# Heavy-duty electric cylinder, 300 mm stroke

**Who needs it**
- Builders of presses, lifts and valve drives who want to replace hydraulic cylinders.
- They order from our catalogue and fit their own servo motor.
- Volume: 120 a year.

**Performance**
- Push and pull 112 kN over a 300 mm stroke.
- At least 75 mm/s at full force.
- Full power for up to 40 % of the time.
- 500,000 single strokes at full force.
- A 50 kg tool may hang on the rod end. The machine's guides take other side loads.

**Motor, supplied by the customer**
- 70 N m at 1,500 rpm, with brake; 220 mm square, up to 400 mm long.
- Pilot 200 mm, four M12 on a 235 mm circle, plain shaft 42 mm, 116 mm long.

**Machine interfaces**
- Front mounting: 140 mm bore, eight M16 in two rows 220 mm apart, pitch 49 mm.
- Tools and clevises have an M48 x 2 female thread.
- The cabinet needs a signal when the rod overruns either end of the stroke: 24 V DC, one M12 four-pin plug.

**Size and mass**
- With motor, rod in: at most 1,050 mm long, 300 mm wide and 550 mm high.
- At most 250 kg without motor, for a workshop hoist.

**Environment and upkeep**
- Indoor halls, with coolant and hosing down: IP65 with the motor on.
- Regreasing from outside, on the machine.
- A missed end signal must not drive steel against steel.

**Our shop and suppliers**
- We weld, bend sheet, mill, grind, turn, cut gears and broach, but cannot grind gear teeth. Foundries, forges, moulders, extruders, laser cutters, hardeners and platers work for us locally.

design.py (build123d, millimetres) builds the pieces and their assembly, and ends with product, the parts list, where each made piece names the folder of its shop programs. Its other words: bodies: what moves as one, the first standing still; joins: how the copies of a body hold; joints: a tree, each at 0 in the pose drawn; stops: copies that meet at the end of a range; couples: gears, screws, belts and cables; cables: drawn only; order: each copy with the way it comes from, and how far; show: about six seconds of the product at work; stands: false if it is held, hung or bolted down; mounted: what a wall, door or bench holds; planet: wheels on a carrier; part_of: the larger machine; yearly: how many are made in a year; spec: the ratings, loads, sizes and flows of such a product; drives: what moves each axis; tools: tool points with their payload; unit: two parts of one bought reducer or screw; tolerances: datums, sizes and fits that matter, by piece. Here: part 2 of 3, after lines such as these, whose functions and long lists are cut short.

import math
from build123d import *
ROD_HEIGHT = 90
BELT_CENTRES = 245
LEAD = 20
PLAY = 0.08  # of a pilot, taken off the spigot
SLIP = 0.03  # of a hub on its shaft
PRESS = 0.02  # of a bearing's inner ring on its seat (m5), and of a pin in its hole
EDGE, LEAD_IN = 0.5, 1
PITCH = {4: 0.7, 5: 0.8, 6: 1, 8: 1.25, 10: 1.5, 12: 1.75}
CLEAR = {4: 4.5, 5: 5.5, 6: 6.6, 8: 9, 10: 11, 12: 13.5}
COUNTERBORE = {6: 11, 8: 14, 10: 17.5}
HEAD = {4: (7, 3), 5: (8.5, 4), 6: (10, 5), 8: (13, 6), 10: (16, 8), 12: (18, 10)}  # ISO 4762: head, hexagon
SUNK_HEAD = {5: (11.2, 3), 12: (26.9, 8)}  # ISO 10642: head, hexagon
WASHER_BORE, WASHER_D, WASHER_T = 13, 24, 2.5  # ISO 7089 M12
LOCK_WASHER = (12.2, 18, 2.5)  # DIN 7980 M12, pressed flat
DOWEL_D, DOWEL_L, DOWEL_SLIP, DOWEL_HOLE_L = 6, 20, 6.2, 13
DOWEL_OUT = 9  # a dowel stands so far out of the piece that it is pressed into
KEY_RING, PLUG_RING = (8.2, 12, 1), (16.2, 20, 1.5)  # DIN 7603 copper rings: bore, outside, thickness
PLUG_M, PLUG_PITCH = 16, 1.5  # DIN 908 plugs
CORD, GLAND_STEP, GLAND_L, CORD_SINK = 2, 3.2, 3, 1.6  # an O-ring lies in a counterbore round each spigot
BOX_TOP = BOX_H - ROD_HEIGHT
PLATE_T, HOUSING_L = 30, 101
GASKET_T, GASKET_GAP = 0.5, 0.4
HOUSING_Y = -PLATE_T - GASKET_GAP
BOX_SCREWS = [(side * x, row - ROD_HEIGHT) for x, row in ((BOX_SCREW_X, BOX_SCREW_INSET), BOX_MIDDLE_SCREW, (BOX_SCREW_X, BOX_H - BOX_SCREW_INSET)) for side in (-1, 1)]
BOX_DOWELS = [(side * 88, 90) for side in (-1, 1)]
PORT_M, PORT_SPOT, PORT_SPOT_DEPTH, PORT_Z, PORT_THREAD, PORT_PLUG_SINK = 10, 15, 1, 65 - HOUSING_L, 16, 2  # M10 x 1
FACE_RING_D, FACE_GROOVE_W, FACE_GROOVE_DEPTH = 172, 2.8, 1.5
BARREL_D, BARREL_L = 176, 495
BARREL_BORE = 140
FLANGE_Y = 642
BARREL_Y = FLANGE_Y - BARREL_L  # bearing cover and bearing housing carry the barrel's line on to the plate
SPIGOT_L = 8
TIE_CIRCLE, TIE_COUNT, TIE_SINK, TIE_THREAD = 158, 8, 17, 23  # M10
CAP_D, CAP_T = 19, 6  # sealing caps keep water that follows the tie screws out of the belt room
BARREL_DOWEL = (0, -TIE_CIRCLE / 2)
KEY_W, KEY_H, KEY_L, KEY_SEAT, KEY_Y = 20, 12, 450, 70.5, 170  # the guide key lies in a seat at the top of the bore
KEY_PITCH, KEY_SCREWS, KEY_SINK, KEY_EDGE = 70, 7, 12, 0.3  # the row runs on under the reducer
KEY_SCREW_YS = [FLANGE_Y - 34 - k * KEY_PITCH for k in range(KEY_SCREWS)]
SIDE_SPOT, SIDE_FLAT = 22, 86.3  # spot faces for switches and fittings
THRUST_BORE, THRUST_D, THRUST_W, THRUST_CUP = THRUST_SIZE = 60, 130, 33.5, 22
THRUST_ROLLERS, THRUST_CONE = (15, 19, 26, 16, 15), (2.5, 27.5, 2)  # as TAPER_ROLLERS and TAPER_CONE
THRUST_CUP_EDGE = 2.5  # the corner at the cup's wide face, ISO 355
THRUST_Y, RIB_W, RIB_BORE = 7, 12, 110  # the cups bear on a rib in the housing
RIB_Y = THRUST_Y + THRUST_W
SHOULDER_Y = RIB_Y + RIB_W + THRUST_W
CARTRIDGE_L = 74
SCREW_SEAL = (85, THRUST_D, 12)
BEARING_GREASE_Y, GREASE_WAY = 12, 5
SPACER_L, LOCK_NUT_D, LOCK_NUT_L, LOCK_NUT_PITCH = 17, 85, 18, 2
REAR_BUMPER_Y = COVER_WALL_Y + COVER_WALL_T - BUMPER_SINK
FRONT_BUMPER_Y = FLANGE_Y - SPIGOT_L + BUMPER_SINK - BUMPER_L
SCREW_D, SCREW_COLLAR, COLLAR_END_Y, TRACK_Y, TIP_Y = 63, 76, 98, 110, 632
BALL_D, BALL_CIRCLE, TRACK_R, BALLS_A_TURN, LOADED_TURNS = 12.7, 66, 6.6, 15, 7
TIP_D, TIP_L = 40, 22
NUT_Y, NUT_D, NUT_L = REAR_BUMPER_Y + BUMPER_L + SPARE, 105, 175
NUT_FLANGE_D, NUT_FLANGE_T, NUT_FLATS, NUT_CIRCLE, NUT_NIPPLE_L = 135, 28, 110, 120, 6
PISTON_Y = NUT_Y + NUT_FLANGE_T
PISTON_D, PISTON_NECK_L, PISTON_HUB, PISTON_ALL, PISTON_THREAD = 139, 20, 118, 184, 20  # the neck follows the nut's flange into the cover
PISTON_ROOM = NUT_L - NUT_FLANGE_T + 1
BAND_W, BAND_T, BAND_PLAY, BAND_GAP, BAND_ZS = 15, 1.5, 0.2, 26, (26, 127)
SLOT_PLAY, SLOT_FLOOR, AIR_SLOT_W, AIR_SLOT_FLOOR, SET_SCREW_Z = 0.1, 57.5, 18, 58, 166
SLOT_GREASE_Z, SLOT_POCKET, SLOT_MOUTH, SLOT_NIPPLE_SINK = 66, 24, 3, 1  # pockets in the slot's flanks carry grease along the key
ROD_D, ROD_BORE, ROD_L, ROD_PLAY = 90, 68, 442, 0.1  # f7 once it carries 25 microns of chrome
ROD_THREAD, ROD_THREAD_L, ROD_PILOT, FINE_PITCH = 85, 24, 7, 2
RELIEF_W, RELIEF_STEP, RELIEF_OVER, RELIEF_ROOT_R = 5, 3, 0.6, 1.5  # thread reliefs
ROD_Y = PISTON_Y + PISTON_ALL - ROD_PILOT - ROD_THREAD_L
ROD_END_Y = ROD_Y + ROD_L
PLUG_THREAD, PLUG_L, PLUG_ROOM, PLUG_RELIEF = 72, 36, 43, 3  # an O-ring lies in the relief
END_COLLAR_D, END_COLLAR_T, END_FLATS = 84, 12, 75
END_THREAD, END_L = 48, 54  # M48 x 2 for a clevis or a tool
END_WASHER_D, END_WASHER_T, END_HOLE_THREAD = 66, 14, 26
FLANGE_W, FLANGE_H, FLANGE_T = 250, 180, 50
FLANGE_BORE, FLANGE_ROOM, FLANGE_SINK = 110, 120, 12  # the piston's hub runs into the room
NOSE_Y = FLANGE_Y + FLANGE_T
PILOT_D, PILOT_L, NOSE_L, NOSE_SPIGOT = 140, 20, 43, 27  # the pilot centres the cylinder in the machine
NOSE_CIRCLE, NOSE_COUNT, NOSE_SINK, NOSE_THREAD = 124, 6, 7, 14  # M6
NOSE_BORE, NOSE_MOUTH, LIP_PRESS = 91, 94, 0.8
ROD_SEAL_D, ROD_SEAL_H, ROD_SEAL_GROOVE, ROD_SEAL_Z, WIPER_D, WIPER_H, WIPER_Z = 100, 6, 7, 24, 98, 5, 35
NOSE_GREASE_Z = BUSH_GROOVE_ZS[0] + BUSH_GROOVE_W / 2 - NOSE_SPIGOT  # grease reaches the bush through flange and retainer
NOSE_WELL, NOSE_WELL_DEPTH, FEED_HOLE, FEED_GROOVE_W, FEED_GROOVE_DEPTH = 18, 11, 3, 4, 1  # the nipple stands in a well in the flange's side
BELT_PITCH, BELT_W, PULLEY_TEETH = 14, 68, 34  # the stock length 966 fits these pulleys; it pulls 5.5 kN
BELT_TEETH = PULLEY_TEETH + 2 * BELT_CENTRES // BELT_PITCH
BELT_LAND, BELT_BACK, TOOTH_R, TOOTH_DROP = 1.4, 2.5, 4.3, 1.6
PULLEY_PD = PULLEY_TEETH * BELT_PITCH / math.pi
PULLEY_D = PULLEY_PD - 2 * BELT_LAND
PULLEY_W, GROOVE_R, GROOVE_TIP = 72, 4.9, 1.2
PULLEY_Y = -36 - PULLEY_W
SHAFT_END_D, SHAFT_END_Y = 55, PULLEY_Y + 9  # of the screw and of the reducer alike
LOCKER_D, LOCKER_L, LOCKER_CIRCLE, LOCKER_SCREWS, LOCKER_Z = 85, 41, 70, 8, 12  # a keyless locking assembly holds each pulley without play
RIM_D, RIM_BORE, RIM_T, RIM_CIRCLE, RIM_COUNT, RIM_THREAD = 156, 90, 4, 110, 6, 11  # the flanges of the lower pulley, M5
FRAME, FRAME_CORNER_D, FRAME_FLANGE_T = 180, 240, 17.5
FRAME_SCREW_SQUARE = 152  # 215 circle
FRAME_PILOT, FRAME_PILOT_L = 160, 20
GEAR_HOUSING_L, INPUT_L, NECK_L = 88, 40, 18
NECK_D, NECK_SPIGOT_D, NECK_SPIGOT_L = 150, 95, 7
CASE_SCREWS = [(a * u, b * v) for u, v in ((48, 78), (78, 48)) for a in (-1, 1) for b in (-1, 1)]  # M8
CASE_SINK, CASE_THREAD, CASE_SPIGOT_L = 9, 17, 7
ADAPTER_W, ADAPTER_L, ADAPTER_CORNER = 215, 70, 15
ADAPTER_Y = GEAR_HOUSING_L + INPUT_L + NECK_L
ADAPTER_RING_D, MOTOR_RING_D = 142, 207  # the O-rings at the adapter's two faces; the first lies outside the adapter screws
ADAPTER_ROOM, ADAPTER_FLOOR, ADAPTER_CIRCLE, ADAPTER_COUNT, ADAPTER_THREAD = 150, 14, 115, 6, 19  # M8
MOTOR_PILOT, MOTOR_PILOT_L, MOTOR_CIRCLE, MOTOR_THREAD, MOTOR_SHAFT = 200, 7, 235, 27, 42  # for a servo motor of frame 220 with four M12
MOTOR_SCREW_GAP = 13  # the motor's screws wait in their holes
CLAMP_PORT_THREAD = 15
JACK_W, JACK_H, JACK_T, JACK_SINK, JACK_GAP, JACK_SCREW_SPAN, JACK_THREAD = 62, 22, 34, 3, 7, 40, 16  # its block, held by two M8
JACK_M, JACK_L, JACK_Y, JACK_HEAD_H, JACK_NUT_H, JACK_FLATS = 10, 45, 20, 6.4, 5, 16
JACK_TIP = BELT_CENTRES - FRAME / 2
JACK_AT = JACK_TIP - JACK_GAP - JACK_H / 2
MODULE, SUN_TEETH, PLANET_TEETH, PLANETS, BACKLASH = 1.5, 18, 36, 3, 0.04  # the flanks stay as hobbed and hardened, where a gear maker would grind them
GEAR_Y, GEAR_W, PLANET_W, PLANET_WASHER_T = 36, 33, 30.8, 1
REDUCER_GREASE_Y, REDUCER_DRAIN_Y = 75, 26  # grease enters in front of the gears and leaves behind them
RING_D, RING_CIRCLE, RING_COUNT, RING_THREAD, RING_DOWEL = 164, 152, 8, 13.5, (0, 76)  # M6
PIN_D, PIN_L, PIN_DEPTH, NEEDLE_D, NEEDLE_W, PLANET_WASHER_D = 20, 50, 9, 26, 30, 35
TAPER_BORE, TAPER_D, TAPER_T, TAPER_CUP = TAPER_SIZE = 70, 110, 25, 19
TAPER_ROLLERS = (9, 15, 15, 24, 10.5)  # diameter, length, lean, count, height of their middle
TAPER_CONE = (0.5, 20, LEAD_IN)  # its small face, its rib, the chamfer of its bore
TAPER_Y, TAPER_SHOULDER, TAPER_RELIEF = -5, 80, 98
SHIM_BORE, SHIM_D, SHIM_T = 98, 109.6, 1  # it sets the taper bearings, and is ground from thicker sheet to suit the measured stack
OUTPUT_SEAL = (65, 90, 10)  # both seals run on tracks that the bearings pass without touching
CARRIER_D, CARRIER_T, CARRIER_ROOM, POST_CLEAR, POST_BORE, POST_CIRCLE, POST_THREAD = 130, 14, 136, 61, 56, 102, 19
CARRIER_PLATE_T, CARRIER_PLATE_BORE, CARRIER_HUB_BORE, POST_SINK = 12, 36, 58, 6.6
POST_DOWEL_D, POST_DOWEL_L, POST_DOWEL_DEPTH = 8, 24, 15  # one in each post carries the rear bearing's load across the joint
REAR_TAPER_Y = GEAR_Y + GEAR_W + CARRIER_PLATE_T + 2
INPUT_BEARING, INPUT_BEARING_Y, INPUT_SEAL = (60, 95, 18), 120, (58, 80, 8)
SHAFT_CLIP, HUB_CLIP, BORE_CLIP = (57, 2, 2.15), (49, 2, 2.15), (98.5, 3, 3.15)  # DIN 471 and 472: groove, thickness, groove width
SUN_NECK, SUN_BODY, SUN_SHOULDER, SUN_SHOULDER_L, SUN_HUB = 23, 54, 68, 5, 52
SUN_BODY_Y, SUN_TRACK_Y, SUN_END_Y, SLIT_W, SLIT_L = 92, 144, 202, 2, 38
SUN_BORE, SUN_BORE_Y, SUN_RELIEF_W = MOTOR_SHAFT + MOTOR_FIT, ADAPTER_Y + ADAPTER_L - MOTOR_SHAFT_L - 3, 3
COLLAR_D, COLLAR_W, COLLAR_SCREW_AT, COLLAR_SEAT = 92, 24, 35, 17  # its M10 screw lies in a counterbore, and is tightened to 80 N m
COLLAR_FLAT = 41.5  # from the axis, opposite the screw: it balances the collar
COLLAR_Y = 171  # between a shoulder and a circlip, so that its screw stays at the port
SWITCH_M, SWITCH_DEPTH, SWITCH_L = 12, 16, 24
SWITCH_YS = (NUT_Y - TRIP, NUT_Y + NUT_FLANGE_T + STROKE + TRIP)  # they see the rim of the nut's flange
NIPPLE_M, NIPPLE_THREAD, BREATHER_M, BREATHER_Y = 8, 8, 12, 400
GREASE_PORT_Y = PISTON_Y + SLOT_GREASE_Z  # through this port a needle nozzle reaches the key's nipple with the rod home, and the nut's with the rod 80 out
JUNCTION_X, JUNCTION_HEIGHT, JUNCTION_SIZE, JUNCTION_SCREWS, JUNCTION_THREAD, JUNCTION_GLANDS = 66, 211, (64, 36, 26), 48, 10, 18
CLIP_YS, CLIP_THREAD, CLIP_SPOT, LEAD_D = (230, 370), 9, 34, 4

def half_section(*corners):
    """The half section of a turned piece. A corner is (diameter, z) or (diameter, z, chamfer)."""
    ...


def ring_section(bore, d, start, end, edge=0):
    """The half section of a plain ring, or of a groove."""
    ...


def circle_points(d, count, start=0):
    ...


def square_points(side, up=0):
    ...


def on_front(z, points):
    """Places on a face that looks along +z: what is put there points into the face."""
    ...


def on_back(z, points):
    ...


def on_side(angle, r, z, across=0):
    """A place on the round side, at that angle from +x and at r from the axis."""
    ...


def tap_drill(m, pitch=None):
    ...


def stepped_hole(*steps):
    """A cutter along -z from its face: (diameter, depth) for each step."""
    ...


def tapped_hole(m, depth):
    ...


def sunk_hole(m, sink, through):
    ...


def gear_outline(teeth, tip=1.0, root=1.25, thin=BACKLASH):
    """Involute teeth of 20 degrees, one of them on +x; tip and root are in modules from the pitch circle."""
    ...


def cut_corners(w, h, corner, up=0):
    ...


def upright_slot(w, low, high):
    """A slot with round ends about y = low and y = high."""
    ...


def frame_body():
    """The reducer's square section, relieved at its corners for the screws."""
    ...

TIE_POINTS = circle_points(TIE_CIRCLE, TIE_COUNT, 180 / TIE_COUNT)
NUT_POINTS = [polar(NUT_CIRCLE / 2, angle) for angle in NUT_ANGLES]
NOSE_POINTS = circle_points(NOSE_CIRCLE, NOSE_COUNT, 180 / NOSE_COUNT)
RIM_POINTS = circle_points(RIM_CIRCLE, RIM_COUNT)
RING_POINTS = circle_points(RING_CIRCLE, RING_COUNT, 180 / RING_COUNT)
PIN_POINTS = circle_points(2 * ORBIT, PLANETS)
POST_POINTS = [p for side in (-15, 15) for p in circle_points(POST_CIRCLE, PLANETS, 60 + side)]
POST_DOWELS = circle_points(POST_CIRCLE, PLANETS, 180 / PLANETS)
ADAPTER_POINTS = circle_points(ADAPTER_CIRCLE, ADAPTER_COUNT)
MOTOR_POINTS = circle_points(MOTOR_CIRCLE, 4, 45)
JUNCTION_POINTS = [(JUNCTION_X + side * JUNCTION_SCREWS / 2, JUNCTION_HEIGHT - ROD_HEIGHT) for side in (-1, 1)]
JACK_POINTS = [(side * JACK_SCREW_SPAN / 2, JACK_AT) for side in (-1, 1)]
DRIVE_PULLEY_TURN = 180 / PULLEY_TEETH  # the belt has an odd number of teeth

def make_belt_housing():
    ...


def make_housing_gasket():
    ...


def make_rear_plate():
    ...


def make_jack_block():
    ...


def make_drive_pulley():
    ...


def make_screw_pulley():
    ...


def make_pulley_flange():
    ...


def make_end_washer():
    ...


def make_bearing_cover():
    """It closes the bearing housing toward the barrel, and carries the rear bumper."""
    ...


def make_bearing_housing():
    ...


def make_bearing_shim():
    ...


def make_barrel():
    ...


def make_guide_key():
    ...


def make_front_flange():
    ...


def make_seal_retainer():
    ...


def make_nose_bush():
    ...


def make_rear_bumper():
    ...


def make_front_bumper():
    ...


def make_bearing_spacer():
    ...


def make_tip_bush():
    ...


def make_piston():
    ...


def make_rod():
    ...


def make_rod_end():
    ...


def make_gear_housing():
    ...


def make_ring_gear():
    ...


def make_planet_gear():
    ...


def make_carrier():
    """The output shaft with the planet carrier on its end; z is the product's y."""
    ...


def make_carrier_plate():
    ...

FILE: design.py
def make_sun_shaft():
    """The sun with the hollow hub that takes the motor's shaft; z is the product's y."""
    seat, clip = INPUT_BEARING[0] + PRESS, INPUT_BEARING_Y + INPUT_BEARING[2]
    with BuildPart() as shaft:
        revolve(half_section((0, GEAR_Y + 1), (SUN_NECK, GEAR_Y + 1), (SUN_NECK, SUN_BODY_Y), (SUN_BODY, SUN_BODY_Y, 2), (SUN_BODY, INPUT_BEARING_Y - SUN_SHOULDER_L), (SUN_SHOULDER, INPUT_BEARING_Y - SUN_SHOULDER_L, EDGE),
                             (SUN_SHOULDER, INPUT_BEARING_Y), (seat, INPUT_BEARING_Y), (seat, SUN_TRACK_Y - LEAD_IN), (INPUT_SEAL[0], SUN_TRACK_Y), (INPUT_SEAL[0], COLLAR_Y, LEAD_IN),
                             (SUN_HUB - SLIP, COLLAR_Y), (SUN_HUB - SLIP, SUN_END_Y, EDGE), (SUN_BORE, SUN_END_Y, LEAD_IN), (SUN_BORE, SUN_BORE_Y), (0, SUN_BORE_Y)))
        extrude(Plane.XY.offset(GEAR_Y + 1) * gear_outline(SUN_TEETH), GEAR_W - 2, dir=(0, 0, 1))
        revolve(ring_section(SHAFT_CLIP[0], seat + 1, clip, clip + SHAFT_CLIP[2]), mode=Mode.SUBTRACT)
        revolve(ring_section(HUB_CLIP[0], SUN_HUB + 1, COLLAR_Y + COLLAR_W, COLLAR_Y + COLLAR_W + HUB_CLIP[2]), mode=Mode.SUBTRACT)
        revolve(ring_section(MOTOR_SHAFT - 1, MOTOR_SHAFT + 1, SUN_BORE_Y, SUN_BORE_Y + SUN_RELIEF_W), mode=Mode.SUBTRACT)  # run-out for the grinding wheel
        with Locations((0, 0, SUN_END_Y)):
            Box(SLIT_W, SUN_SHOULDER, SLIT_L, align=(Align.CENTER, Align.CENTER, Align.MAX), mode=Mode.SUBTRACT)
    return shaft.part


def make_clamp_collar():
    with BuildPart() as collar:
        revolve(ring_section(SUN_HUB, COLLAR_D, 0, COLLAR_W, EDGE))
        Box(SLIT_W, COLLAR_D, COLLAR_W, align=(Align.CENTER, Align.MAX, Align.MIN), mode=Mode.SUBTRACT)
        with Locations(on_side(0, COLLAR_D / 2, COLLAR_W / 2, -COLLAR_SCREW_AT)):  # the cheeks beside the head carry the screw's pull into the ring
            add(stepped_hole((COUNTERBORE[10], COLLAR_D / 2 - COLLAR_SEAT), (CLEAR[10], COLLAR_D / 2), (10, COLLAR_D)), mode=Mode.SUBTRACT)
        with Locations((0, COLLAR_FLAT)):
            Box(COLLAR_D, COLLAR_D, COLLAR_W, align=(Align.CENTER, Align.MIN, Align.MIN), mode=Mode.SUBTRACT)
    return collar.part


def make_input_housing():
    neck, end = INPUT_L + NECK_L, INPUT_L + NECK_L + NECK_SPIGOT_L
    cup, bearing = REAR_TAPER_Y + TAPER_T + SHIM_T - GEAR_HOUSING_L, INPUT_BEARING_Y - GEAR_HOUSING_L
    shoulder, seal_floor, room = bearing + INPUT_BEARING[2], end - INPUT_SEAL[2], REAR_TAPER_Y + 2 - GEAR_HOUSING_L
    with BuildPart() as housing:
        extrude(frame_body(), INPUT_L)
        revolve(half_section((0, -CASE_SPIGOT_L), (RING_D - PLAY, -CASE_SPIGOT_L, LEAD_IN), (RING_D - PLAY, 0), (NECK_D, 0), (NECK_D, neck, EDGE),
                             (NECK_SPIGOT_D - PLAY, neck), (NECK_SPIGOT_D - PLAY, end, LEAD_IN), (0, end)))
        revolve(half_section((0, -CASE_SPIGOT_L), (CARRIER_ROOM, -CASE_SPIGOT_L), (CARRIER_ROOM, room), (TAPER_D + 2, room), (TAPER_D, room + 1), (TAPER_D, cup), (INPUT_BEARING[1] + 1, cup),
                             (INPUT_BEARING[1], cup + EDGE), (INPUT_BEARING[1], shoulder), (INPUT_BEARING[1] - 8, shoulder), (INPUT_BEARING[1] - 8, shoulder + 4),
                             (INPUT_SEAL[1] - 8, shoulder + 4), (INPUT_SEAL[1] - 8, seal_floor), (INPUT_SEAL[1], seal_floor), (INPUT_SEAL[1], end - EDGE),
                             (INPUT_SEAL[1] + 1, end), (0, end)), mode=Mode.SUBTRACT)
        revolve(ring_section(INPUT_BEARING[1] - 1, BORE_CLIP[0], bearing - BORE_CLIP[2], bearing), mode=Mode.SUBTRACT)
        revolve(ring_section(ADAPTER_RING_D - FACE_GROOVE_W, ADAPTER_RING_D + FACE_GROOVE_W, neck - FACE_GROOVE_DEPTH, neck), mode=Mode.SUBTRACT)  # groove for the O-ring under the adapter
        with Locations(*on_front(INPUT_L, CASE_SCREWS)):
            add(sunk_hole(8, CASE_SINK, INPUT_L), mode=Mode.SUBTRACT)
        with Locations(*on_front(neck, ADAPTER_POINTS)):
            add(tapped_hole(8, ADAPTER_THREAD), mode=Mode.SUBTRACT)
    return housing.part


def make_motor_adapter():
    with BuildPart() as adapter:
        extrude(cut_corners(ADAPTER_W, ADAPTER_W, ADAPTER_CORNER), ADAPTER_L)
        with Locations((0, 0, ADAPTER_L)):
            add(stepped_hole((MOTOR_PILOT, MOTOR_PILOT_L), (ADAPTER_ROOM, ADAPTER_L - ADAPTER_FLOOR), (NECK_SPIGOT_D, ADAPTER_L)), mode=Mode.SUBTRACT)
        chamfer(edges().group_by(Axis.Z)[0] + edges().group_by(Axis.Z)[-1], EDGE)
        with Locations(*ADAPTER_POINTS):
            Hole(CLEAR[8] / 2)
        revolve(ring_section(MOTOR_RING_D - FACE_GROOVE_W, MOTOR_RING_D + FACE_GROOVE_W, ADAPTER_L - FACE_GROOVE_DEPTH, ADAPTER_L), mode=Mode.SUBTRACT)  # groove for the O-ring under the motor
        with Locations(*on_front(ADAPTER_L, MOTOR_POINTS)):
            add(tapped_hole(12, MOTOR_THREAD), mode=Mode.SUBTRACT)
        with Locations(on_side(0, ADAPTER_W / 2, COLLAR_Y + COLLAR_W / 2 - ADAPTER_Y, -COLLAR_SCREW_AT)):  # the key reaches the collar's screw
            add(stepped_hole((PLUG_M, CLAMP_PORT_THREAD), (tap_drill(PLUG_M, PLUG_PITCH), ADAPTER_W / 2)), mode=Mode.SUBTRACT)
    return adapter.part


# ---- Bought parts
def hexagon(across_flats, z):
    with BuildSketch(Plane.XY.offset(z)) as outline:
        RegularPolygon(across_flats / 2, 6, major_radius=False)
    return outline.sketch


def make_cap_screw(m, length):
    head, socket = HEAD[m]
    with BuildPart() as screw:
        revolve(half_section((0, -length), (m, -length, 0.6), (m, 0), (head, 0), (head, m, m / 10), (0, m)))
        extrude(hexagon(socket, m), -0.55 * m, mode=Mode.SUBTRACT)
    return screw.part


def make_sunk_screw(m, length):
    head, socket = SUNK_HEAD[m]
    with BuildPart() as screw:
        revolve(half_section((0, -length), (m, -length, 0.6), (m, (m - head) / 2), (head, 0), (0, 0)))
        extrude(hexagon(socket, 0), -0.36 * m, mode=Mode.SUBTRACT)
    return screw.part


def make_set_screw(m, length):
    with BuildPart() as screw:
        revolve(half_section((0, -length), (m, -length, 0.6), (m, 0), (0, 0)))
        extrude(hexagon(m / 2, 0), -0.4 * m, mode=Mode.SUBTRACT)
    return screw.part


def make_ring(bore, d, thickness):
    """A washer or a flat sealing ring."""
    with BuildPart() as ring:
        revolve(ring_section(bore, d, 0, thickness))
    return ring.part


def make_pin(d, length):
    with BuildPart() as pin:
        revolve(half_section((0, 0), (d, 0, 0.6), (d, length, 0.6), (0, length)))
    return pin.part


def make_circlip(bore, d, thickness, gap=15):
    """A circlip or a split lock washer, open by so many degrees."""
    with BuildPart() as clip:
        revolve(ring_section(bore, d, 0, thickness), revolution_arc=360 - gap)
    return clip.part


def make_jack_screw():
    """ISO 4017."""
    with BuildPart() as screw:
        revolve(half_section((0, -JACK_L), (JACK_M, -JACK_L, 0.6), (JACK_M, 0), (0, 0)))
        extrude(hexagon(JACK_FLATS, 0), JACK_HEAD_H)
        revolve(half_section((0, -JACK_L), (2 * JACK_FLATS, -JACK_L), (2 * JACK_FLATS, JACK_HEAD_H - 0.4 * JACK_FLATS), (JACK_FLATS, JACK_HEAD_H), (0, JACK_HEAD_H)), mode=Mode.INTERSECT)
    return screw.part


def make_jack_nut():
    """ISO 4035."""
    with BuildPart() as nut:
        extrude(hexagon(JACK_FLATS, 0), JACK_NUT_H)
        revolve(half_section((JACK_M, 0), (JACK_FLATS + 3, 0, 1.2), (JACK_FLATS + 3, JACK_NUT_H, 1.2), (JACK_M, JACK_NUT_H)), mode=Mode.INTERSECT)
    return nut.part


def make_locking_assembly():
    """Its two slit cones and their screws as tightened, in one solid"""
    head, socket = HEAD[8]
    with BuildPart() as locker:
        revolve(ring_section(SHAFT_END_D - SLIP, LOCKER_D, 0, LOCKER_L, EDGE))
        Box(SLIT_W, LOCKER_D, LOCKER_L, align=(Align.CENTER, Align.MIN, Align.MIN), mode=Mode.SUBTRACT)
        with Locations(*on_front(0, circle_points(LOCKER_CIRCLE, LOCKER_SCREWS, 180 / LOCKER_SCREWS))):
            add(stepped_hole((head, 8)))
        with BuildSketch(Plane.XY.offset(-8)):
            with Locations(*circle_points(LOCKER_CIRCLE, LOCKER_SCREWS, 180 / LOCKER_SCREWS)):
                RegularPolygon(socket / 2, 6, major_radius=False)
        extrude(amount=4.4, mode=Mode.SUBTRACT)
    return locker.part


def make_o_ring(bore):
    with BuildPart() as ring:
        Torus((bore + CORD) / 2, CORD / 2)
    return ring.part


def make_shaft_seal(d, od, w):
    """The air side lies on z = 0."""
    with BuildPart() as seal:
        revolve(half_section((od, 0, 0.7), (od, w, 0.7), (od - 5, w), (od - 5, 0.28 * w), (d + 5, 0.28 * w), (d + 5.6, 0.9 * w), (d + 3.6, 0.95 * w), (d, 0.72 * w), (d + 3.3, 0.28 * w), (d + 3.5, 0)))
    return seal.part


def make_rod_seal():
    """Its lips are drawn free."""
    d, h, middle = ROD_D - ROD_PLAY, ROD_SEAL_H, (ROD_D + ROD_SEAL_D) / 2
    with BuildPart() as seal:
        revolve(half_section((d + 0.6, 0), (ROD_SEAL_D - 0.6, 0), (ROD_SEAL_D + LIP_PRESS, 0.8 * h), (ROD_SEAL_D - 1.2, h), (middle + 2, h), (middle, h / 2), (middle - 2, h), (d + 1.2, h), (d - LIP_PRESS, 0.8 * h)))
    return seal.part


def make_wiper():
    with BuildPart() as wiper:
        revolve(half_section((ROD_D + 1, 0), (WIPER_D, 0), (WIPER_D, WIPER_H), (NOSE_MOUTH - 0.4, WIPER_H), (ROD_D + 1, WIPER_H + 3), (ROD_D - 1.5 * LIP_PRESS, WIPER_H + 3), (ROD_D + 1, WIPER_H - 1)))
    return wiper.part


def make_guide_band():
    with BuildPart() as band:
        revolve(ring_section(BARREL_BORE - 2 * BAND_T, BARREL_BORE - PLAY, 0, BAND_W))
        Box(BAND_GAP, BARREL_BORE, BAND_W, align=(Align.CENTER, Align.MIN, Align.MIN), mode=Mode.SUBTRACT)
    return band.part


def make_ball_outer_ring(bore, d, w):
    circle, ball = (bore + d) / 2, 0.27 * (d - bore)
    with BuildPart() as ring:
        revolve(ring_section(circle + 0.65 * ball, d, 0, w, 0.8))
        with Locations((0, 0, w / 2)):
            Torus(circle / 2, ball / 2 + 0.04, mode=Mode.SUBTRACT)
    return ring.part


def make_ball_inner_ring(bore, d, w):
    """With its balls and cage."""
    circle, ball = (bore + d) / 2, 0.27 * (d - bore)
    with BuildPart() as ring:
        revolve(ring_section(bore, circle - 0.65 * ball, 0, w, 0.8))
        revolve(ring_section(circle - 0.15 * ball, circle + 0.15 * ball, w / 2 - 0.6 * ball, w / 2 + 0.6 * ball))
        with Locations(*on_front(w / 2, circle_points(circle, int(2.6 * circle / ball), 7))):
            Sphere(ball / 2)
    return ring.part


def raceway(size, rollers, side, z):
    """The diameter at z of a taper bearing's outer (1) or inner (-1) raceway."""
    roller_d, _, lean, _, middle = rollers
    return (size[0] + size[1]) / 2 + side * roller_d / math.cos(math.radians(lean)) + 2 * (z - middle) * math.tan(math.radians(lean)) + 0.1


def make_taper_cup(size, rollers, edge=LEAD_IN):
    """Its wide face lies on z = 0."""
    _, d, _, w = size
    with BuildPart() as cup:
        revolve(half_section((raceway(size, rollers, 1, 0), 0), (d, 0, edge), (d, w), (raceway(size, rollers, 1, w), w)))
    return cup.part


def make_taper_cone(size, rollers, shape):
    """With its rollers."""
    (bore, d, w, _), (roller_d, roller_l, lean, count, middle), (face, rib, edge) = size, rollers, shape
    circle = (bore + d) / 2
    with BuildPart() as cone:
        revolve(half_section((bore, face), *[(raceway(size, rollers, -1, z) + 0.2, z) for z in (face, rib)], (circle + 1, rib), (circle + 1, w), (bore, w, edge)))
        with Locations(*[Rot(0, 0, 360 * (k + 0.5) / count) * Pos(circle / 2, 0, middle) * Rot(0, lean, 0) for k in range(count)]):
            Cylinder(roller_d / 2, roller_l)
    return cone.part


def make_needle_bearing():
    """The drawn cup with its needles."""
    with BuildPart() as bearing:
        revolve(half_section((PIN_D + 1, 0), (NEEDLE_D, 0, EDGE), (NEEDLE_D, NEEDLE_W, EDGE), (PIN_D + 1, NEEDLE_W), (PIN_D + 1, NEEDLE_W - 2),
                             (PIN_D + SLIP, NEEDLE_W - 2), (PIN_D + SLIP, 2), (PIN_D + 1, 2)))
    return bearing.part


def make_lock_nut():
    with BuildPart() as nut:
        revolve(ring_section(THRUST_BORE, LOCK_NUT_D, 0, LOCK_NUT_L, LEAD_IN))
        with PolarLocations(LOCK_NUT_D / 2, 4):  # for a hook spanner
            Box(6, 8, 2 * LOCK_NUT_L, mode=Mode.SUBTRACT)
    return nut.part


def ball_track():
    """One right-handed turn of the groove, from z = 0."""
    with BuildPart() as turn:
        with BuildLine() as helix:
            Helix(LEAD, LEAD, BALL_CIRCLE / 2)
        with BuildSketch(Plane.XZ):
            with Locations((BALL_CIRCLE / 2, 0)):
                Circle(TRACK_R)
        sweep(path=helix.line, is_frenet=True)
    return turn.part


def make_ball_screw():
    """With its ends machined to order; z is the product's y."""
    step, seat, end = PULLEY_Y + PULLEY_W, THRUST_BORE + PRESS, TIP_Y + TIP_L
    with BuildPart() as screw:
        revolve(half_section((0, SHAFT_END_Y), (SHAFT_END_D - SLIP, SHAFT_END_Y, LEAD_IN), (SHAFT_END_D - SLIP, step), (THRUST_BORE, step, EDGE), (THRUST_BORE, THRUST_Y - LEAD_IN), (seat, THRUST_Y), (seat, SHOULDER_Y),
                             (SCREW_COLLAR, SHOULDER_Y), (SCREW_COLLAR, COLLAR_END_Y, LEAD_IN), (SCREW_D, COLLAR_END_Y), (SCREW_D, TIP_Y, 2), (TIP_D, TIP_Y), (TIP_D, end, LEAD_IN), (0, end)))
        with Locations((0, 0, end)):
            add(tapped_hole(12, END_HOLE_THREAD), mode=Mode.SUBTRACT)
        turn = ball_track()
        for y in range(TRACK_Y, TIP_Y + math.ceil(TRACK_R), LEAD):
            add(Pos(0, 0, y) * turn, mode=Mode.SUBTRACT)
    return screw.part


def make_ball_nut():
    """With its loaded balls."""
    first = LEAD + (TRACK_Y - NUT_Y) % LEAD
    with BuildPart() as nut:
        revolve(half_section((SCREW_D + 0.4, 0), (NUT_FLANGE_D, 0, EDGE), (NUT_FLANGE_D, NUT_FLANGE_T), (NUT_D - PLAY, NUT_FLANGE_T), (NUT_D - PLAY, NUT_L, LEAD_IN), (SCREW_D + 0.4, NUT_L)))
        Box(NUT_FLANGE_D + 1, NUT_FLATS, 2 * NUT_L, mode=Mode.INTERSECT)
        with Locations(*NUT_POINTS):
            Hole(CLEAR[8] / 2)
        with Locations(on_side(180, NUT_FLANGE_D / 2, NUT_FLANGE_T / 2)):  # grease hole
            add(stepped_hole((NIPPLE_M, NUT_NIPPLE_L), (GREASE_WAY, NUT_FLANGE_D / 2)), mode=Mode.SUBTRACT)
        with Locations(*[Rot(0, 0, 360 * k / BALLS_A_TURN) * Pos(BALL_CIRCLE / 2, 0, first + LEAD * k / BALLS_A_TURN) for k in range(1, LOADED_TURNS * BALLS_A_TURN)]):
            Sphere(BALL_D / 2)
    return nut.part


def belt_place(along):
    """The place so far along the belt's pitch line, with +x outward."""
    r, wrap = PULLEY_PD / 2, PULLEY_TEETH * BELT_PITCH / 2
    turn, along = divmod(along, wrap + BELT_CENTRES)
    angle = 180 * turn + math.degrees(max(along - BELT_CENTRES, 0) / r)
    rise = min(along, BELT_CENTRES)
    return Pos(0, BELT_CENTRES - rise if turn else rise) * Rot(0, 0, angle) * Pos(r, 0)


def make_belt():
    with BuildPart() as belt:
        with BuildSketch():
            add(upright_slot(PULLEY_PD + 2 * BELT_BACK, 0, BELT_CENTRES))
            add(upright_slot(PULLEY_D, 0, BELT_CENTRES), mode=Mode.SUBTRACT)
            with Locations(*[belt_place(k * BELT_PITCH) * Pos(-BELT_LAND - TOOTH_DROP, 0) for k in range(BELT_TEETH)]):
                Circle(TOOTH_R)
        extrude(amount=BELT_W)
    return belt.part


def make_grease_nipple():
    with BuildPart() as nipple:
        revolve(half_section((0, -5.5), (NIPPLE_M, -5.5, 0.6), (NIPPLE_M, 0), (6, 3), (4.9, 4.4), (4.9, 5.8), (6.5, 6.8), (6.5, 7.9), (3.2, 10.5), (2, 10.5), (2, 9.5), (0, 9.5)))
        extrude(hexagon(9, 0).rotate(Axis.Z, 30), 3)
        with Locations((0, 0, 9.6)):  # the ball that closes it
            Sphere(0.9)
        with Locations(*on_back(-5.5, [(0, 0)])):
            add(stepped_hole((2.5, 8.5)), mode=Mode.SUBTRACT)
    return nipple.part


def make_nut_nipple():
    """A flush funnel nipple."""
    with BuildPart() as nipple:
        revolve(half_section((2.5, -NUT_NIPPLE_L), (NIPPLE_M, -NUT_NIPPLE_L, 0.6), (NIPPLE_M, 0), (6, 0), (2, -2), (0, -2), (0, -3), (2.5, -3)))
        Box(NIPPLE_M, 1, 2, mode=Mode.SUBTRACT)  # screwdriver slot
    return nipple.part


def make_sealing_cap():
    """Its rim is drawn free."""
    with BuildPart() as cap:  # a steel cup in a thin skin of rubber, drawn as one solid
        revolve(half_section((0, 0), (CAP_D + 0.3, 0), (CAP_D + 0.3, CAP_T, EDGE), (CAP_D - 3, CAP_T), (CAP_D - 3, 1.5), (0, 1.5)))
    return cap.part


def make_breather():
    with BuildPart() as breather:
        revolve(half_section((5, -9), (BREATHER_M, -9, 0.6), (BREATHER_M, 0), (15, 4), (15, 8, LEAD_IN), (0, 8), (0, 0), (5, 0)))
        extrude(hexagon(17, 0), 4)
    return breather.part


def make_screw_plug():
    with BuildPart() as plug:
        revolve(half_section((0, -12), (PLUG_M, -12, LEAD_IN), (PLUG_M, 0), (21, 0), (21, 3, EDGE), (0, 3)))
        revolve(ring_section(PLUG_M - 1.6 * PLUG_PITCH, PLUG_M + 1, -1.5 * PLUG_PITCH, 0), mode=Mode.SUBTRACT)
        extrude(hexagon(8, 3), -7.5, mode=Mode.SUBTRACT)
    return plug.part


def make_taper_plug():
    with BuildPart() as plug:
        revolve(half_section((0, -8), (PORT_M, -8, 0.6), (PORT_M, 0, 0.6), (0, 0)))  # its thread tapers 1 in 16 and is set with sealant
        extrude(hexagon(5, 0), -4, mode=Mode.SUBTRACT)
    return plug.part


def make_limit_switch():
    """A switch for cylinder walls: its sealing collar seats on z = 0 and sets the gap."""
    with BuildPart() as switch:
        revolve(half_section((0, -SWITCH_DEPTH), (SWITCH_M, -SWITCH_DEPTH, EDGE), (SWITCH_M, SWITCH_L - 5), (7, SWITCH_L - 5), (6, SWITCH_L), (0, SWITCH_L)))
        extrude(hexagon(17, 0), 6)
    return switch.part


def make_cable_clip():
    """A P-clip; its screw stands at the origin, and the lead runs along x."""
    with BuildPart() as clip:
        Box(10, 16, 1, align=(Align.CENTER, Align.CENTER, Align.MIN))
        with Locations((0, 9, LEAD_D / 2 + 1)):
            Cylinder(LEAD_D / 2 + 1, 10, rotation=(0, 90, 0))
            Cylinder(LEAD_D / 2, 10, rotation=(0, 90, 0), mode=Mode.SUBTRACT)
        Hole(CLEAR[4] / 2)
    return clip.part


def make_junction_box():
    """Potted, with two glands for the switches' leads and an M12 plug for the cabinet's cable."""
    w, h, t = JUNCTION_SIZE
    with BuildPart() as box:
        with BuildSketch():
            RectangleRounded(w, h, 4)
        extrude(amount=t)
        with Locations(*[(side * JUNCTION_GLANDS / 2, 0, t) for side in (-1, 1)]):
            Cylinder(5, 10, align=(Align.CENTER, Align.CENTER, Align.MIN))
        with Locations(on_side(0, w / 2, t / 2)):
            Cylinder(6, 14, align=(Align.CENTER, Align.CENTER, Align.MIN))
        with Locations(on_side(0, w / 2 + 14, t / 2)):
            add(stepped_hole((9, 9)), mode=Mode.SUBTRACT)
        with Locations(*[on_side(0, w / 2 + 5, t / 2 + up, across) for across, up in square_points(3.5)]):
            Cylinder(0.5, 6, align=(Align.CENTER, Align.CENTER, Align.MIN))
        with Locations(*[(x - JUNCTION_X, 0, t) for x, _ in JUNCTION_POINTS]):
            CounterBoreHole(CLEAR[4] / 2, 4, t - 12)
    return box.part


# ---- Places in the product
def on_rod_axis(y):
    return Location(Plane((0, y, ROD_HEIGHT), x_dir=(-1, 0, 0), z_dir=(0, 1, 0)))


def on_drive_axis(y):
    return Pos(0, 0, BELT_CENTRES) * on_rod_axis(y)


FLIP = Rot(180, 0, 0)
ROD, DRIVE = on_rod_axis(0), on_drive_axis(0)
PLANET_PLACES = [DRIVE * Pos(x, y, GEAR_Y) for x, y in PIN_POINTS]

if __name__ == "__main__":
    washer, dowel, post_dowel = make_ring(WASHER_BORE, WASHER_D, WASHER_T), make_pin(DOWEL_D, DOWEL_L), make_pin(POST_DOWEL_D, POST_DOWEL_L)
    thrust_cup, thrust_cone = make_taper_cup(THRUST_SIZE, THRUST_ROLLERS, THRUST_CUP_EDGE), make_taper_cone(THRUST_SIZE, THRUST_ROLLERS, THRUST_CONE)
    thrust_places = [on_rod_axis(RIB_Y) * FLIP, on_rod_axis(RIB_Y + RIB_W)]
    taper_cup, taper_cone = make_taper_cup(TAPER_SIZE, TAPER_ROLLERS), make_taper_cone(TAPER_SIZE, TAPER_ROLLERS, TAPER_CONE)
    taper_places = [on_drive_axis(TAPER_Y), on_drive_axis(REAR_TAPER_Y + TAPER_T) * FLIP]
    planet, needles, planet_pin, planet_washer = make_planet_gear(), make_needle_bearing(), make_pin(PIN_D, PIN_L), make_ring(PIN_D + 0.1, PLANET_WASHER_D, PLANET_WASHER_T)
    pulley_flange, rim_screw, locker, band, barrel_ring = make_pulley_flange(), make_sunk_screw(5, 12), make_locking_assembly(), make_guide_band(), make_o_ring(BARREL_BORE)
    housing_screw, reducer_screw, motor_screw = (make_cap_screw(12, length) for length in (130, 40, 35))
    tie_screw, flange_screw, lock_washer = make_cap_screw(10, 180), make_cap_screw(10, 55), make_circlip(*LOCK_WASHER, gap=8)
    block_screw, nut_screw, key_screw, case_screw, adapter_screw = (make_cap_screw(8, length) for length in (50, 45, 16, 45, 30))
    nose_screw, ring_screw, post_screw, junction_screw, clip_screw = (make_cap_screw(*size) for size in ((6, 25), (6, 45), (6, 20), (4, 20), (4, 8)))
    switch, cable_clip, cap, nipple, nut_nipple = make_limit_switch(), make_cable_clip(), make_sealing_cap(), make_grease_nipple(), make_nut_nipple()
    plug, plug_ring, key_ring = make_screw_plug(), make_ring(*PLUG_RING), make_ring(*KEY_RING)
    clamp_port, grease_port = DRIVE * on_side(0, ADAPTER_W / 2, COLLAR_Y + COLLAR_W / 2, -COLLAR_SCREW_AT), ROD * on_side(180, SIDE_FLAT, GREASE_PORT_Y)
    reducer_drain = DRIVE * on_side(0, FRAME / 2, REDUCER_DRAIN_Y)
    housing_back, frame_points, key_turn = HOUSING_Y - HOUSING_L, square_points(FRAME_SCREW_SQUARE), Rot(0, -90, 0) * Rot(-90, 0, 0)

    assembly = Compound(children=[
        ROD * make_rear_plate(),  # Rear plate-1
        on_rod_axis(HOUSING_Y) * make_belt_housing(),  # Belt housing-1
        on_rod_axis(HOUSING_Y - (GASKET_T - GASKET_GAP) / 2) * make_housing_gasket(),  # Housing gasket-1
        *[ROD * place * washer for place in on_back(housing_back, BOX_SCREWS)],  # Housing washer
        *[ROD * place * housing_screw for place in on_back(housing_back - WASHER_T, BOX_SCREWS)],  # Housing screw
        *[ROD * place * dowel for place in on_front(-PLATE_T - DOWEL_OUT, BOX_DOWELS)],  # Dowel
        ROD * on_side(90, BOX_TOP - PORT_PLUG_SINK, HOUSING_Y + PORT_Z) * make_taper_plug(),  # Port plug-1

        ROD * make_bearing_housing(),  # Bearing housing-1
        on_rod_axis(-CORD_SINK) * barrel_ring,  # Plate O-ring-1
        on_rod_axis(-SPIGOT_L) * make_shaft_seal(*SCREW_SEAL),  # Screw shaft seal-1
        *[place * thrust_cup for place in thrust_places],  # Thrust bearing outer ring
        *[place * thrust_cone for place in thrust_places],  # Thrust bearing inner ring
        on_rod_axis(CARTRIDGE_L) * make_bearing_cover(),  # Bearing cover-1
        on_rod_axis(CARTRIDGE_L + CORD_SINK) * barrel_ring,  # Cover O-ring-1
        on_rod_axis(REAR_BUMPER_Y) * make_rear_bumper(),  # Rear bumper-1
        *[ROD * place * tie_screw for place in on_back(TIE_SINK - PLATE_T, TIE_POINTS)],  # Tie screw
        *[ROD * place * cap for place in on_front(-PLATE_T, TIE_POINTS)],  # Sealing cap
        on_rod_axis(BARREL_Y) * make_barrel(),  # Barrel-1
        *[ROD * Pos(*BARREL_DOWEL, y) * dowel for y in (-DOWEL_OUT, CARTRIDGE_L + DOWEL_OUT - DOWEL_L, BARREL_Y + DOWEL_OUT - DOWEL_L, FLANGE_Y - DOWEL_OUT)],  # Dowel
        *[on_rod_axis(y) * barrel_ring for y in (BARREL_Y + CORD_SINK, FLANGE_Y - CORD_SINK)],  # Barrel O-ring
        ROD * Pos(0, KEY_SEAT, KEY_Y) * key_turn * make_guide_key(),  # Guide key-1

        *[ROD * on_side(90, BARREL_D / 2 - KEY_SINK, y) * key_ring for y in KEY_SCREW_YS],  # Key sealing ring
        *[ROD * on_side(90, BARREL_D / 2 - KEY_SINK + KEY_RING[2], y) * key_screw for y in KEY_SCREW_YS],  # Key screw
        on_rod_axis(FLANGE_Y) * make_front_flange(),  # Front flange-1
        *[ROD * place * flange_screw for place in on_front(NOSE_Y - FLANGE_SINK, TIE_POINTS)],  # Flange screw
        on_rod_axis(FRONT_BUMPER_Y) * make_front_bumper(),  # Front bumper-1
        on_rod_axis(NOSE_Y) * make_seal_retainer(),  # Seal retainer-1
        on_rod_axis(NOSE_Y - CORD_SINK) * make_o_ring(FLANGE_BORE),  # Nose O-ring-1
        on_rod_axis(NOSE_Y - NOSE_SPIGOT) * make_nose_bush(),  # Nose bush-1
        on_rod_axis(NOSE_Y + ROD_SEAL_Z + ROD_SEAL_GROOVE) * FLIP * make_rod_seal(),  # Rod seal-1
        on_rod_axis(NOSE_Y + WIPER_Z) * make_wiper(),  # Wiper seal-1
        *[ROD * place * nose_screw for place in on_front(NOSE_Y + PILOT_L - NOSE_SINK, NOSE_POINTS)],  # Retainer screw

        ROD * make_ball_screw(),  # Ball screw-1
        on_rod_axis(THRUST_Y - SPACER_L) * make_bearing_spacer(),  # Bearing spacer-1
        on_rod_axis(THRUST_Y - SPACER_L - LOCK_NUT_L) * make_lock_nut(),  # Lock nut-1
        on_rod_axis(TIP_Y) * make_tip_bush(),  # Tip bush-1
        on_rod_axis(TIP_Y + TIP_L) * make_end_washer(),  # End washer-1
        on_rod_axis(TIP_Y + TIP_L + END_WASHER_T) * make_sunk_screw(12, 35),  # End screw-1
        on_rod_axis(NUT_Y) * make_ball_nut(),  # Ball nut-1
        ROD * on_side(180, NUT_FLANGE_D / 2, NUT_Y + NUT_FLANGE_T / 2) * nut_nipple,  # Nut nipple-1
        ROD * on_side(180, PISTON_D / 2 - SLOT_NIPPLE_SINK, GREASE_PORT_Y) * nut_nipple,  # Piston nipple-1
        *[ROD * place * nut_screw for place in on_back(NUT_Y, NUT_POINTS)],  # Nut screw
        on_rod_axis(PISTON_Y) * make_piston(),  # Piston-1
        *[on_rod_axis(PISTON_Y + z + BAND_PLAY / 2) * band for z in BAND_ZS],  # Guide band
        on_rod_axis(ROD_Y) * make_rod(),  # Rod-1
        ROD * on_side(90, ROD_THREAD / 2 + 10, PISTON_Y + SET_SCREW_Z) * make_set_screw(8, 10),  # Rod set screw-1
        on_rod_axis(ROD_END_Y) * make_rod_end(),  # Rod end-1
        on_rod_axis(ROD_END_Y - PLUG_RELIEF / 2) * make_o_ring(PLUG_THREAD - RELIEF_STEP),  # Rod end O-ring-1

        on_rod_axis(PULLEY_Y) * make_screw_pulley(),  # Screw pulley-1
        on_drive_axis(PULLEY_Y) * Rot(0, 0, DRIVE_PULLEY_TURN) * make_drive_pulley(),  # Drive pulley-1
        *[place * pulley_flange for place in (on_rod_axis(PULLEY_Y + PULLEY_W), on_rod_axis(PULLEY_Y) * FLIP)],  # Pulley flange
        *[ROD * place * rim_screw for place in on_front(PULLEY_Y + PULLEY_W + RIM_T, RIM_POINTS) + on_back(PULLEY_Y - RIM_T, RIM_POINTS)],  # Pulley flange screw
        *[axis * Pos(0, 0, PULLEY_Y + LOCKER_Z) * locker for axis in (ROD, DRIVE)],  # Locking assembly
        on_rod_axis(PULLEY_Y + (PULLEY_W - BELT_W) / 2) * make_belt(),  # Timing belt-1
        ROD * Pos(0, JACK_AT) * make_jack_block(),  # Jack block-1
        *[ROD * place * block_screw for place in on_front(JACK_T, JACK_POINTS)],  # Block screw
        ROD * on_side(-90, JACK_L - JACK_TIP, JACK_Y) * make_jack_screw(),  # Jack screw-1
        ROD * on_side(-90, JACK_H / 2 - JACK_AT, JACK_Y) * make_jack_nut(),  # Jack lock nut-1

        DRIVE * make_gear_housing(),  # Gear housing-1
        on_drive_axis(-FACE_GROOVE_DEPTH / 2) * make_o_ring(FACE_RING_D - CORD),  # Reducer O-ring-1
        *[DRIVE * place * washer for place in on_front(FRAME_FLANGE_T, frame_points)],  # Reducer washer
        *[DRIVE * place * lock_washer for place in on_front(FRAME_FLANGE_T + WASHER_T, frame_points)],  # Reducer lock washer
        *[DRIVE * place * reducer_screw for place in on_front(FRAME_FLANGE_T + WASHER_T + LOCK_WASHER[2], frame_points)],  # Reducer screw
        on_drive_axis(-FRAME_PILOT_L) * make_shaft_seal(*OUTPUT_SEAL),  # Output shaft seal-1
        *[place * taper_cup for place in taper_places],  # Taper bearing outer ring
        *[place * taper_cone for place in taper_places],  # Taper bearing inner ring
        on_drive_axis(REAR_TAPER_Y + TAPER_T) * make_bearing_shim(),  # Bearing shim-1
        on_drive_axis(GEAR_Y) * make_ring_gear(),  # Ring gear-1
        DRIVE * Pos(*RING_DOWEL, GEAR_Y + DOWEL_OUT - DOWEL_L) * dowel,  # Dowel-7
        *[DRIVE * place * ring_screw for place in on_front(GEAR_Y + GEAR_W, RING_POINTS)],  # Ring screw
        DRIVE * make_carrier(),  # Carrier-1
        on_drive_axis(GEAR_Y + GEAR_W) * make_carrier_plate(),  # Carrier plate-1
        *[DRIVE * place * post_screw for place in on_front(GEAR_Y + GEAR_W + CARRIER_PLATE_T - POST_SINK, POST_POINTS)],  # Carrier screw
        *[DRIVE * place * post_dowel for place in on_front(GEAR_Y + GEAR_W + CARRIER_PLATE_T - POST_DOWEL_L, POST_DOWELS)],  # Carrier dowel
        *[place * Pos(0, 0, (GEAR_W - PIN_L) / 2) * planet_pin for place in PLANET_PLACES],  # Planet pin
        *[place * Pos(0, 0, z) * planet_washer for z in (0, GEAR_W - PLANET_WASHER_T) for place in PLANET_PLACES],  # Planet thrust washer
        *[place * Pos(0, 0, (GEAR_W - PLANET_W) / 2) * Rot(0, 0, 180 / PLANET_TEETH) * planet for place in PLANET_PLACES],  # Planet gear
        *[place * Pos(0, 0, (GEAR_W - NEEDLE_W) / 2) * needles for place in PLANET_PLACES],  # Needle bearing
        DRIVE * make_sun_shaft(),  # Sun shaft-1
        on_drive_axis(INPUT_BEARING_Y) * make_ball_outer_ring(*INPUT_BEARING),  # Input bearing outer ring-1
        on_drive_axis(INPUT_BEARING_Y) * make_ball_inner_ring(*INPUT_BEARING),  # Input bearing inner ring-1
        on_drive_axis(INPUT_BEARING_Y + INPUT_BEARING[2]) * make_circlip(SHAFT_CLIP[0], SHAFT_CLIP[0] + 11, SHAFT_CLIP[1]),  # Shaft circlip-1
        on_drive_axis(INPUT_BEARING_Y - BORE_CLIP[1]) * make_circlip(BORE_CLIP[0] - 13, BORE_CLIP[0], BORE_CLIP[1]),  # Bore circlip-1
        on_drive_axis(GEAR_HOUSING_L) * make_input_housing(),  # Input housing-1
        on_drive_axis(GEAR_HOUSING_L - CORD_SINK) * make_o_ring(RING_D),  # Case O-ring-1
        *[DRIVE * place * case_screw for place in on_front(GEAR_HOUSING_L + INPUT_L - CASE_SINK, CASE_SCREWS)],  # Case screw
        on_drive_axis(ADAPTER_Y + NECK_SPIGOT_L) * FLIP * make_shaft_seal(*INPUT_SEAL),  # Input shaft seal-1
        on_drive_axis(COLLAR_Y) * make_clamp_collar(),  # Clamp collar-1
        DRIVE * on_side(0, COLLAR_SEAT, COLLAR_Y + COLLAR_W / 2, -COLLAR_SCREW_AT) * make_cap_screw(10, 30),  # Clamp screw-1
        on_drive_axis(COLLAR_Y + COLLAR_W) * make_circlip(HUB_CLIP[0], HUB_CLIP[0] + 10, HUB_CLIP[1]),  # Collar circlip-1
        on_drive_axis(ADAPTER_Y - FACE_GROOVE_DEPTH / 2) * make_o_ring(ADAPTER_RING_D - CORD),  # Adapter O-ring-1
        on_drive_axis(ADAPTER_Y) * make_motor_adapter(),  # Motor adapter-1
        on_drive_axis(ADAPTER_Y + ADAPTER_L - FACE_GROOVE_DEPTH / 2) * make_o_ring(MOTOR_RING_D - CORD),  # Motor O-ring-1
        *[DRIVE * place * adapter_screw for place in on_front(ADAPTER_Y + ADAPTER_FLOOR, ADAPTER_POINTS)],  # Adapter screw
        clamp_port * plug_ring,  # Plug sealing ring-1
        clamp_port * Pos(0, 0, PLUG_RING[2]) * plug,  # Adapter plug-1
        *[DRIVE * place * motor_screw for place in on_front(ADAPTER_Y + ADAPTER_L + MOTOR_SCREW_GAP, MOTOR_POINTS)],  # Motor screw

        *[axis * on_side(180, r, y) * nipple for axis, r, y in ((ROD, SIDE_FLAT, BEARING_GREASE_Y), (ROD, FLANGE_W / 2 - NOSE_WELL_DEPTH, NOSE_Y + NOSE_GREASE_Z), (DRIVE, FRAME / 2, REDUCER_GREASE_Y))],  # Grease nipple
        grease_port * plug_ring,  # Plug sealing ring-2
        grease_port * Pos(0, 0, PLUG_RING[2]) * plug,  # Grease plug-1
        reducer_drain * plug_ring,  # Plug sealing ring-3
        reducer_drain * Pos(0, 0, PLUG_RING[2]) * plug,  # Grease plug-2
        ROD * on_side(180, SIDE_FLAT, BREATHER_Y) * make_breather(),  # Breather-1
        *[ROD * on_side(0, SIDE_FLAT, y) * switch for y in SWITCH_YS],  # Limit switch
        *[ROD * on_side(0, SIDE_FLAT, y) * cable_clip for y in CLIP_YS],  # Cable clip
        *[ROD * on_side(0, SIDE_FLAT + 1, y) * clip_screw for y in CLIP_YS],  # Clip screw
        ROD * Pos(JUNCTION_X, JUNCTION_HEIGHT - ROD_HEIGHT) * make_junction_box(),  # Junction box-1
        *[ROD * place * junction_screw for place in on_front(12, JUNCTION_POINTS)],  # Junction screw
    ])


def copies(name, count, first=1):
    return [f"{name}-{k}" for k in range(first, first + count)]


def made(name, material, finish):
    return {name: {"folder": name.lower().replace(" ", "_"), "material": material, "finish": finish}}


def screws(name, size, finish="blackened steel"):
    return {name: {"bought": size, "finish": finish}}


def unit(name, sold_as, material, finish, **more):
    return {name: {"bought": sold_as, "material": material, "finish": finish, **more}}


def thread(male, d, pitch, start, end):
    return {"male": male, "d": d, "pitch": pitch, "from": [0, 0, start], "to": [0, 0, end]}


def put(*names, way=None, travel=60, **more):
    return {"put": list(names), **({"from": way, "travel": travel} if way else {}), **more}


FRONT, BACK, TOP, BELOW, LEFT, RIGHT = [0, 1, 0], [0, -1, 0], [0, 0, 1], [0, 0, -1], [-1, 0, 0], [1, 0, 0]
C45, ALLOY, CASE_STEEL, ALUMINIUM = "steel C45", "alloy steel 42CrMo4", "case-hardening steel 16MnCr5", "aluminium 6061-T6"
WARM_GREY, CHAMPAGNE, BLACK = "#cfc8c0 nickel", "#d9ccb4 nickel", "#26272b anodised aluminium"
BALL_SCREW = "heavy-load ball screw and nut 63 x 20, 7 turns of 12.7 balls, grade C5, 265 kN dynamic, 700 kN static"
THRUST_BEARING = "taper roller bearing 31312, steep angle, 60 x 130 x 33.5, 177 kN dynamic"
TAPER_BEARING = "taper roller bearing 32014, 70 x 110 x 25"
BALL_BEARING = "ball bearing 6012, 60 x 95 x 18"
SCREW_PLUG = "screw plug DIN908 M16x1.5, steel, hexagon socket 8"
FLUSH_NIPPLE = "flush funnel nipple M8x1, DIN 3405, slotted"
PLANET_NUMBERS = range(1, PLANETS + 1)


def lead_to_box(switch_y, across, clips):
    """The way of a switch's lead: out of the switch, back along the barrel through its clips, up to the junction box."""
    gland_x, gland_y = -JUNCTION_X + across, JUNCTION_SIZE[2] + 10
    start, beside = -SIDE_FLAT - SWITCH_L, -SIDE_FLAT - LEAD_D / 2 - 1
    way = [([start, switch_y, ROD_HEIGHT], LEFT), ([start - 20, switch_y - 22, ROD_HEIGHT + 4], BACK)]
    way += [([beside, y, ROD_HEIGHT + 9], BACK) for y in clips]
    way += [([-108 + across, 82, ROD_HEIGHT + 65 + across], [0.3, -0.4, 1]), ([gland_x - 3, gland_y + 22, JUNCTION_HEIGHT - 8], [0.3, -0.8, 0.6]), ([gland_x, gland_y, JUNCTION_HEIGHT], BACK)]
    return {"d": LEAD_D, "finish": "black rubber", "through": [["frame", at, heading] for at, heading in way]}


product = {
    "name": "Heavy-duty electric cylinder (linear actuator), parallel drive, without motor",
    "yearly": 120,
    "pieces": {
        **made("Rear plate", C45, WARM_GREY),
        **made("Belt housing", ALUMINIUM, WARM_GREY),
        **made("Housing gasket", "rubber NBR", "black rubber"),
        **made("Bearing cover", C45, WARM_GREY),
        **made("Bearing housing", C45, WARM_GREY),
        **made("Bearing shim", "spring steel", "bright steel"),
        **made("Barrel", C45, WARM_GREY),
        **made("Guide key", "phosphor bronze", "bronze"),
        **made("Front flange", C45, WARM_GREY),
        **made("Seal retainer", C45, WARM_GREY),
        **made("Nose bush", "phosphor bronze", "bronze"),
        **made("Rear bumper", "TPU", "#c8702a plastic"),
        **made("Front bumper", "TPU", "#c8702a plastic"),
        **made("Bearing spacer", C45, "ground steel"),
        **made("Tip bush", "acetal (POM) with PTFE", "white plastic"),
        **made("End washer", C45, "blackened steel"),
        "Piston": {**made("Piston", C45, "bright steel")["Piston"], "threads": [thread(False, ROD_THREAD, FINE_PITCH, PISTON_ROOM, PISTON_ALL - ROD_PILOT)]},
        "Rod": {**made("Rod", C45, "chrome")["Rod"], "threads": [thread(True, ROD_THREAD, FINE_PITCH, 0, ROD_THREAD_L - RELIEF_W), thread(False, PLUG_THREAD, FINE_PITCH, ROD_L - PLUG_ROOM + RELIEF_W, ROD_L - PLUG_RELIEF)]},
        "Rod end": {**made("Rod end", ALLOY, "blackened steel")["Rod end"], "threads": [thread(True, PLUG_THREAD, FINE_PITCH, -PLUG_L, -PLUG_RELIEF), thread(True, END_THREAD, FINE_PITCH, END_COLLAR_T + RELIEF_W, END_L)]},
        **made("Screw pulley", C45, "blackened steel"),
        **made("Drive pulley", C45, "blackened steel"),
        **made("Pulley flange", "mild steel S235", "zinc steel"),
        **made("Jack block", C45, WARM_GREY),
        **made("Gear housing", C45, CHAMPAGNE),
        **made("Ring gear", ALLOY, "grey steel"),
        **made("Carrier", ALLOY, "bright steel"),
        **made("Carrier plate", ALLOY, "bright steel"),
        **made("Planet gear", CASE_STEEL, "grey steel"),
        **made("Sun shaft", CASE_STEEL, "bright steel"),
        **made("Clamp collar", C45, "blackened steel"),
        **made("Input housing", ALUMINIUM, BLACK),
        **made("Motor adapter", ALUMINIUM, BLACK),

        **unit("Ball screw", BALL_SCREW, "bearing steel", "bright steel", grams=15700, threads=[
            thread(True, THRUST_BORE, LOCK_NUT_PITCH, PULLEY_Y + PULLEY_W, THRUST_Y - SPACER_L + 4),
            thread(False, 12, PITCH[12], TIP_Y + TIP_L - END_HOLE_THREAD, TIP_Y + TIP_L)]),
        **unit("Ball nut", BALL_SCREW, "bearing steel", "grey steel", grams=8000, threads=[
            {"male": False, "d": NIPPLE_M, "pitch": 1, "from": [-NUT_FLANGE_D / 2, 0, NUT_FLANGE_T / 2], "to": [NUT_NIPPLE_L - NUT_FLANGE_D / 2, 0, NUT_FLANGE_T / 2]}]),
        # Each bearing is one bought unit; its balls or rollers are drawn on its inner ring, and the needles in their cup
        **unit("Thrust bearing outer ring", THRUST_BEARING, "bearing steel", "ground steel", grams=720),
        **unit("Thrust bearing inner ring", THRUST_BEARING, "bearing steel", "ground steel", grams=1180),
        **unit("Taper bearing outer ring", TAPER_BEARING, "bearing steel", "ground steel", grams=260),
        **unit("Taper bearing inner ring", TAPER_BEARING, "bearing steel", "ground steel", grams=580),
        **unit("Input bearing outer ring", BALL_BEARING, "bearing steel", "ground steel", grams=190),
        **unit("Input bearing inner ring", BALL_BEARING, "bearing steel", "ground steel", grams=230),
        **unit("Needle bearing", "drawn cup needle bearing HK2030, 20 x 26 x 30", "bearing steel", "ground steel", grams=35),
        **unit("Planet pin", "hardened and ground pin 20 h5 x 50, bearing steel, 60 HRC", "bearing steel", "ground steel"),
        **unit("Carrier dowel", "hardened dowel pin 8 m6 x 24, steel, ISO 8734", "hardened steel, 60 HRC", "ground steel", grams=9.47),
        **unit("Planet thrust washer", "thrust washer AS2035, 20 x 35 x 1", "spring steel", "ground steel"),
        **unit("Shaft circlip", "shaft circlip DIN 471 60 x 2", "spring steel", "blackened steel", flexible=True),
        **unit("Collar circlip", "shaft circlip DIN 471 52 x 2", "spring steel", "blackened steel", flexible=True),
        **unit("Bore circlip", "bore circlip DIN 472 95 x 3", "spring steel", "blackened steel", flexible=True),
        **unit("Lock nut", "precision lock nut M60x2, 85 x 18, self-locking", "steel", "blackened steel", threads=[thread(False, THRUST_BORE, LOCK_NUT_PITCH, 0, LOCK_NUT_L)]),
        **unit("Timing belt", "timing belt HTD 966-14M, 14 mm pitch, 966 long, cut 68 wide, high-power chloroprene with aramid cord", "rubber CR", "black rubber", grams=660, flexible=True),
        **unit("Locking assembly", "keyless locking assembly 55 x 85, self-centring, 8 clamp screws M8, 2300 N m", "steel", "bright steel", grams=900),
        **unit("Guide band", "guide band strip 15 x 1.5, bronze-filled PTFE", "PTFE", "#b9a988 plastic", grams=28, flexible=True),
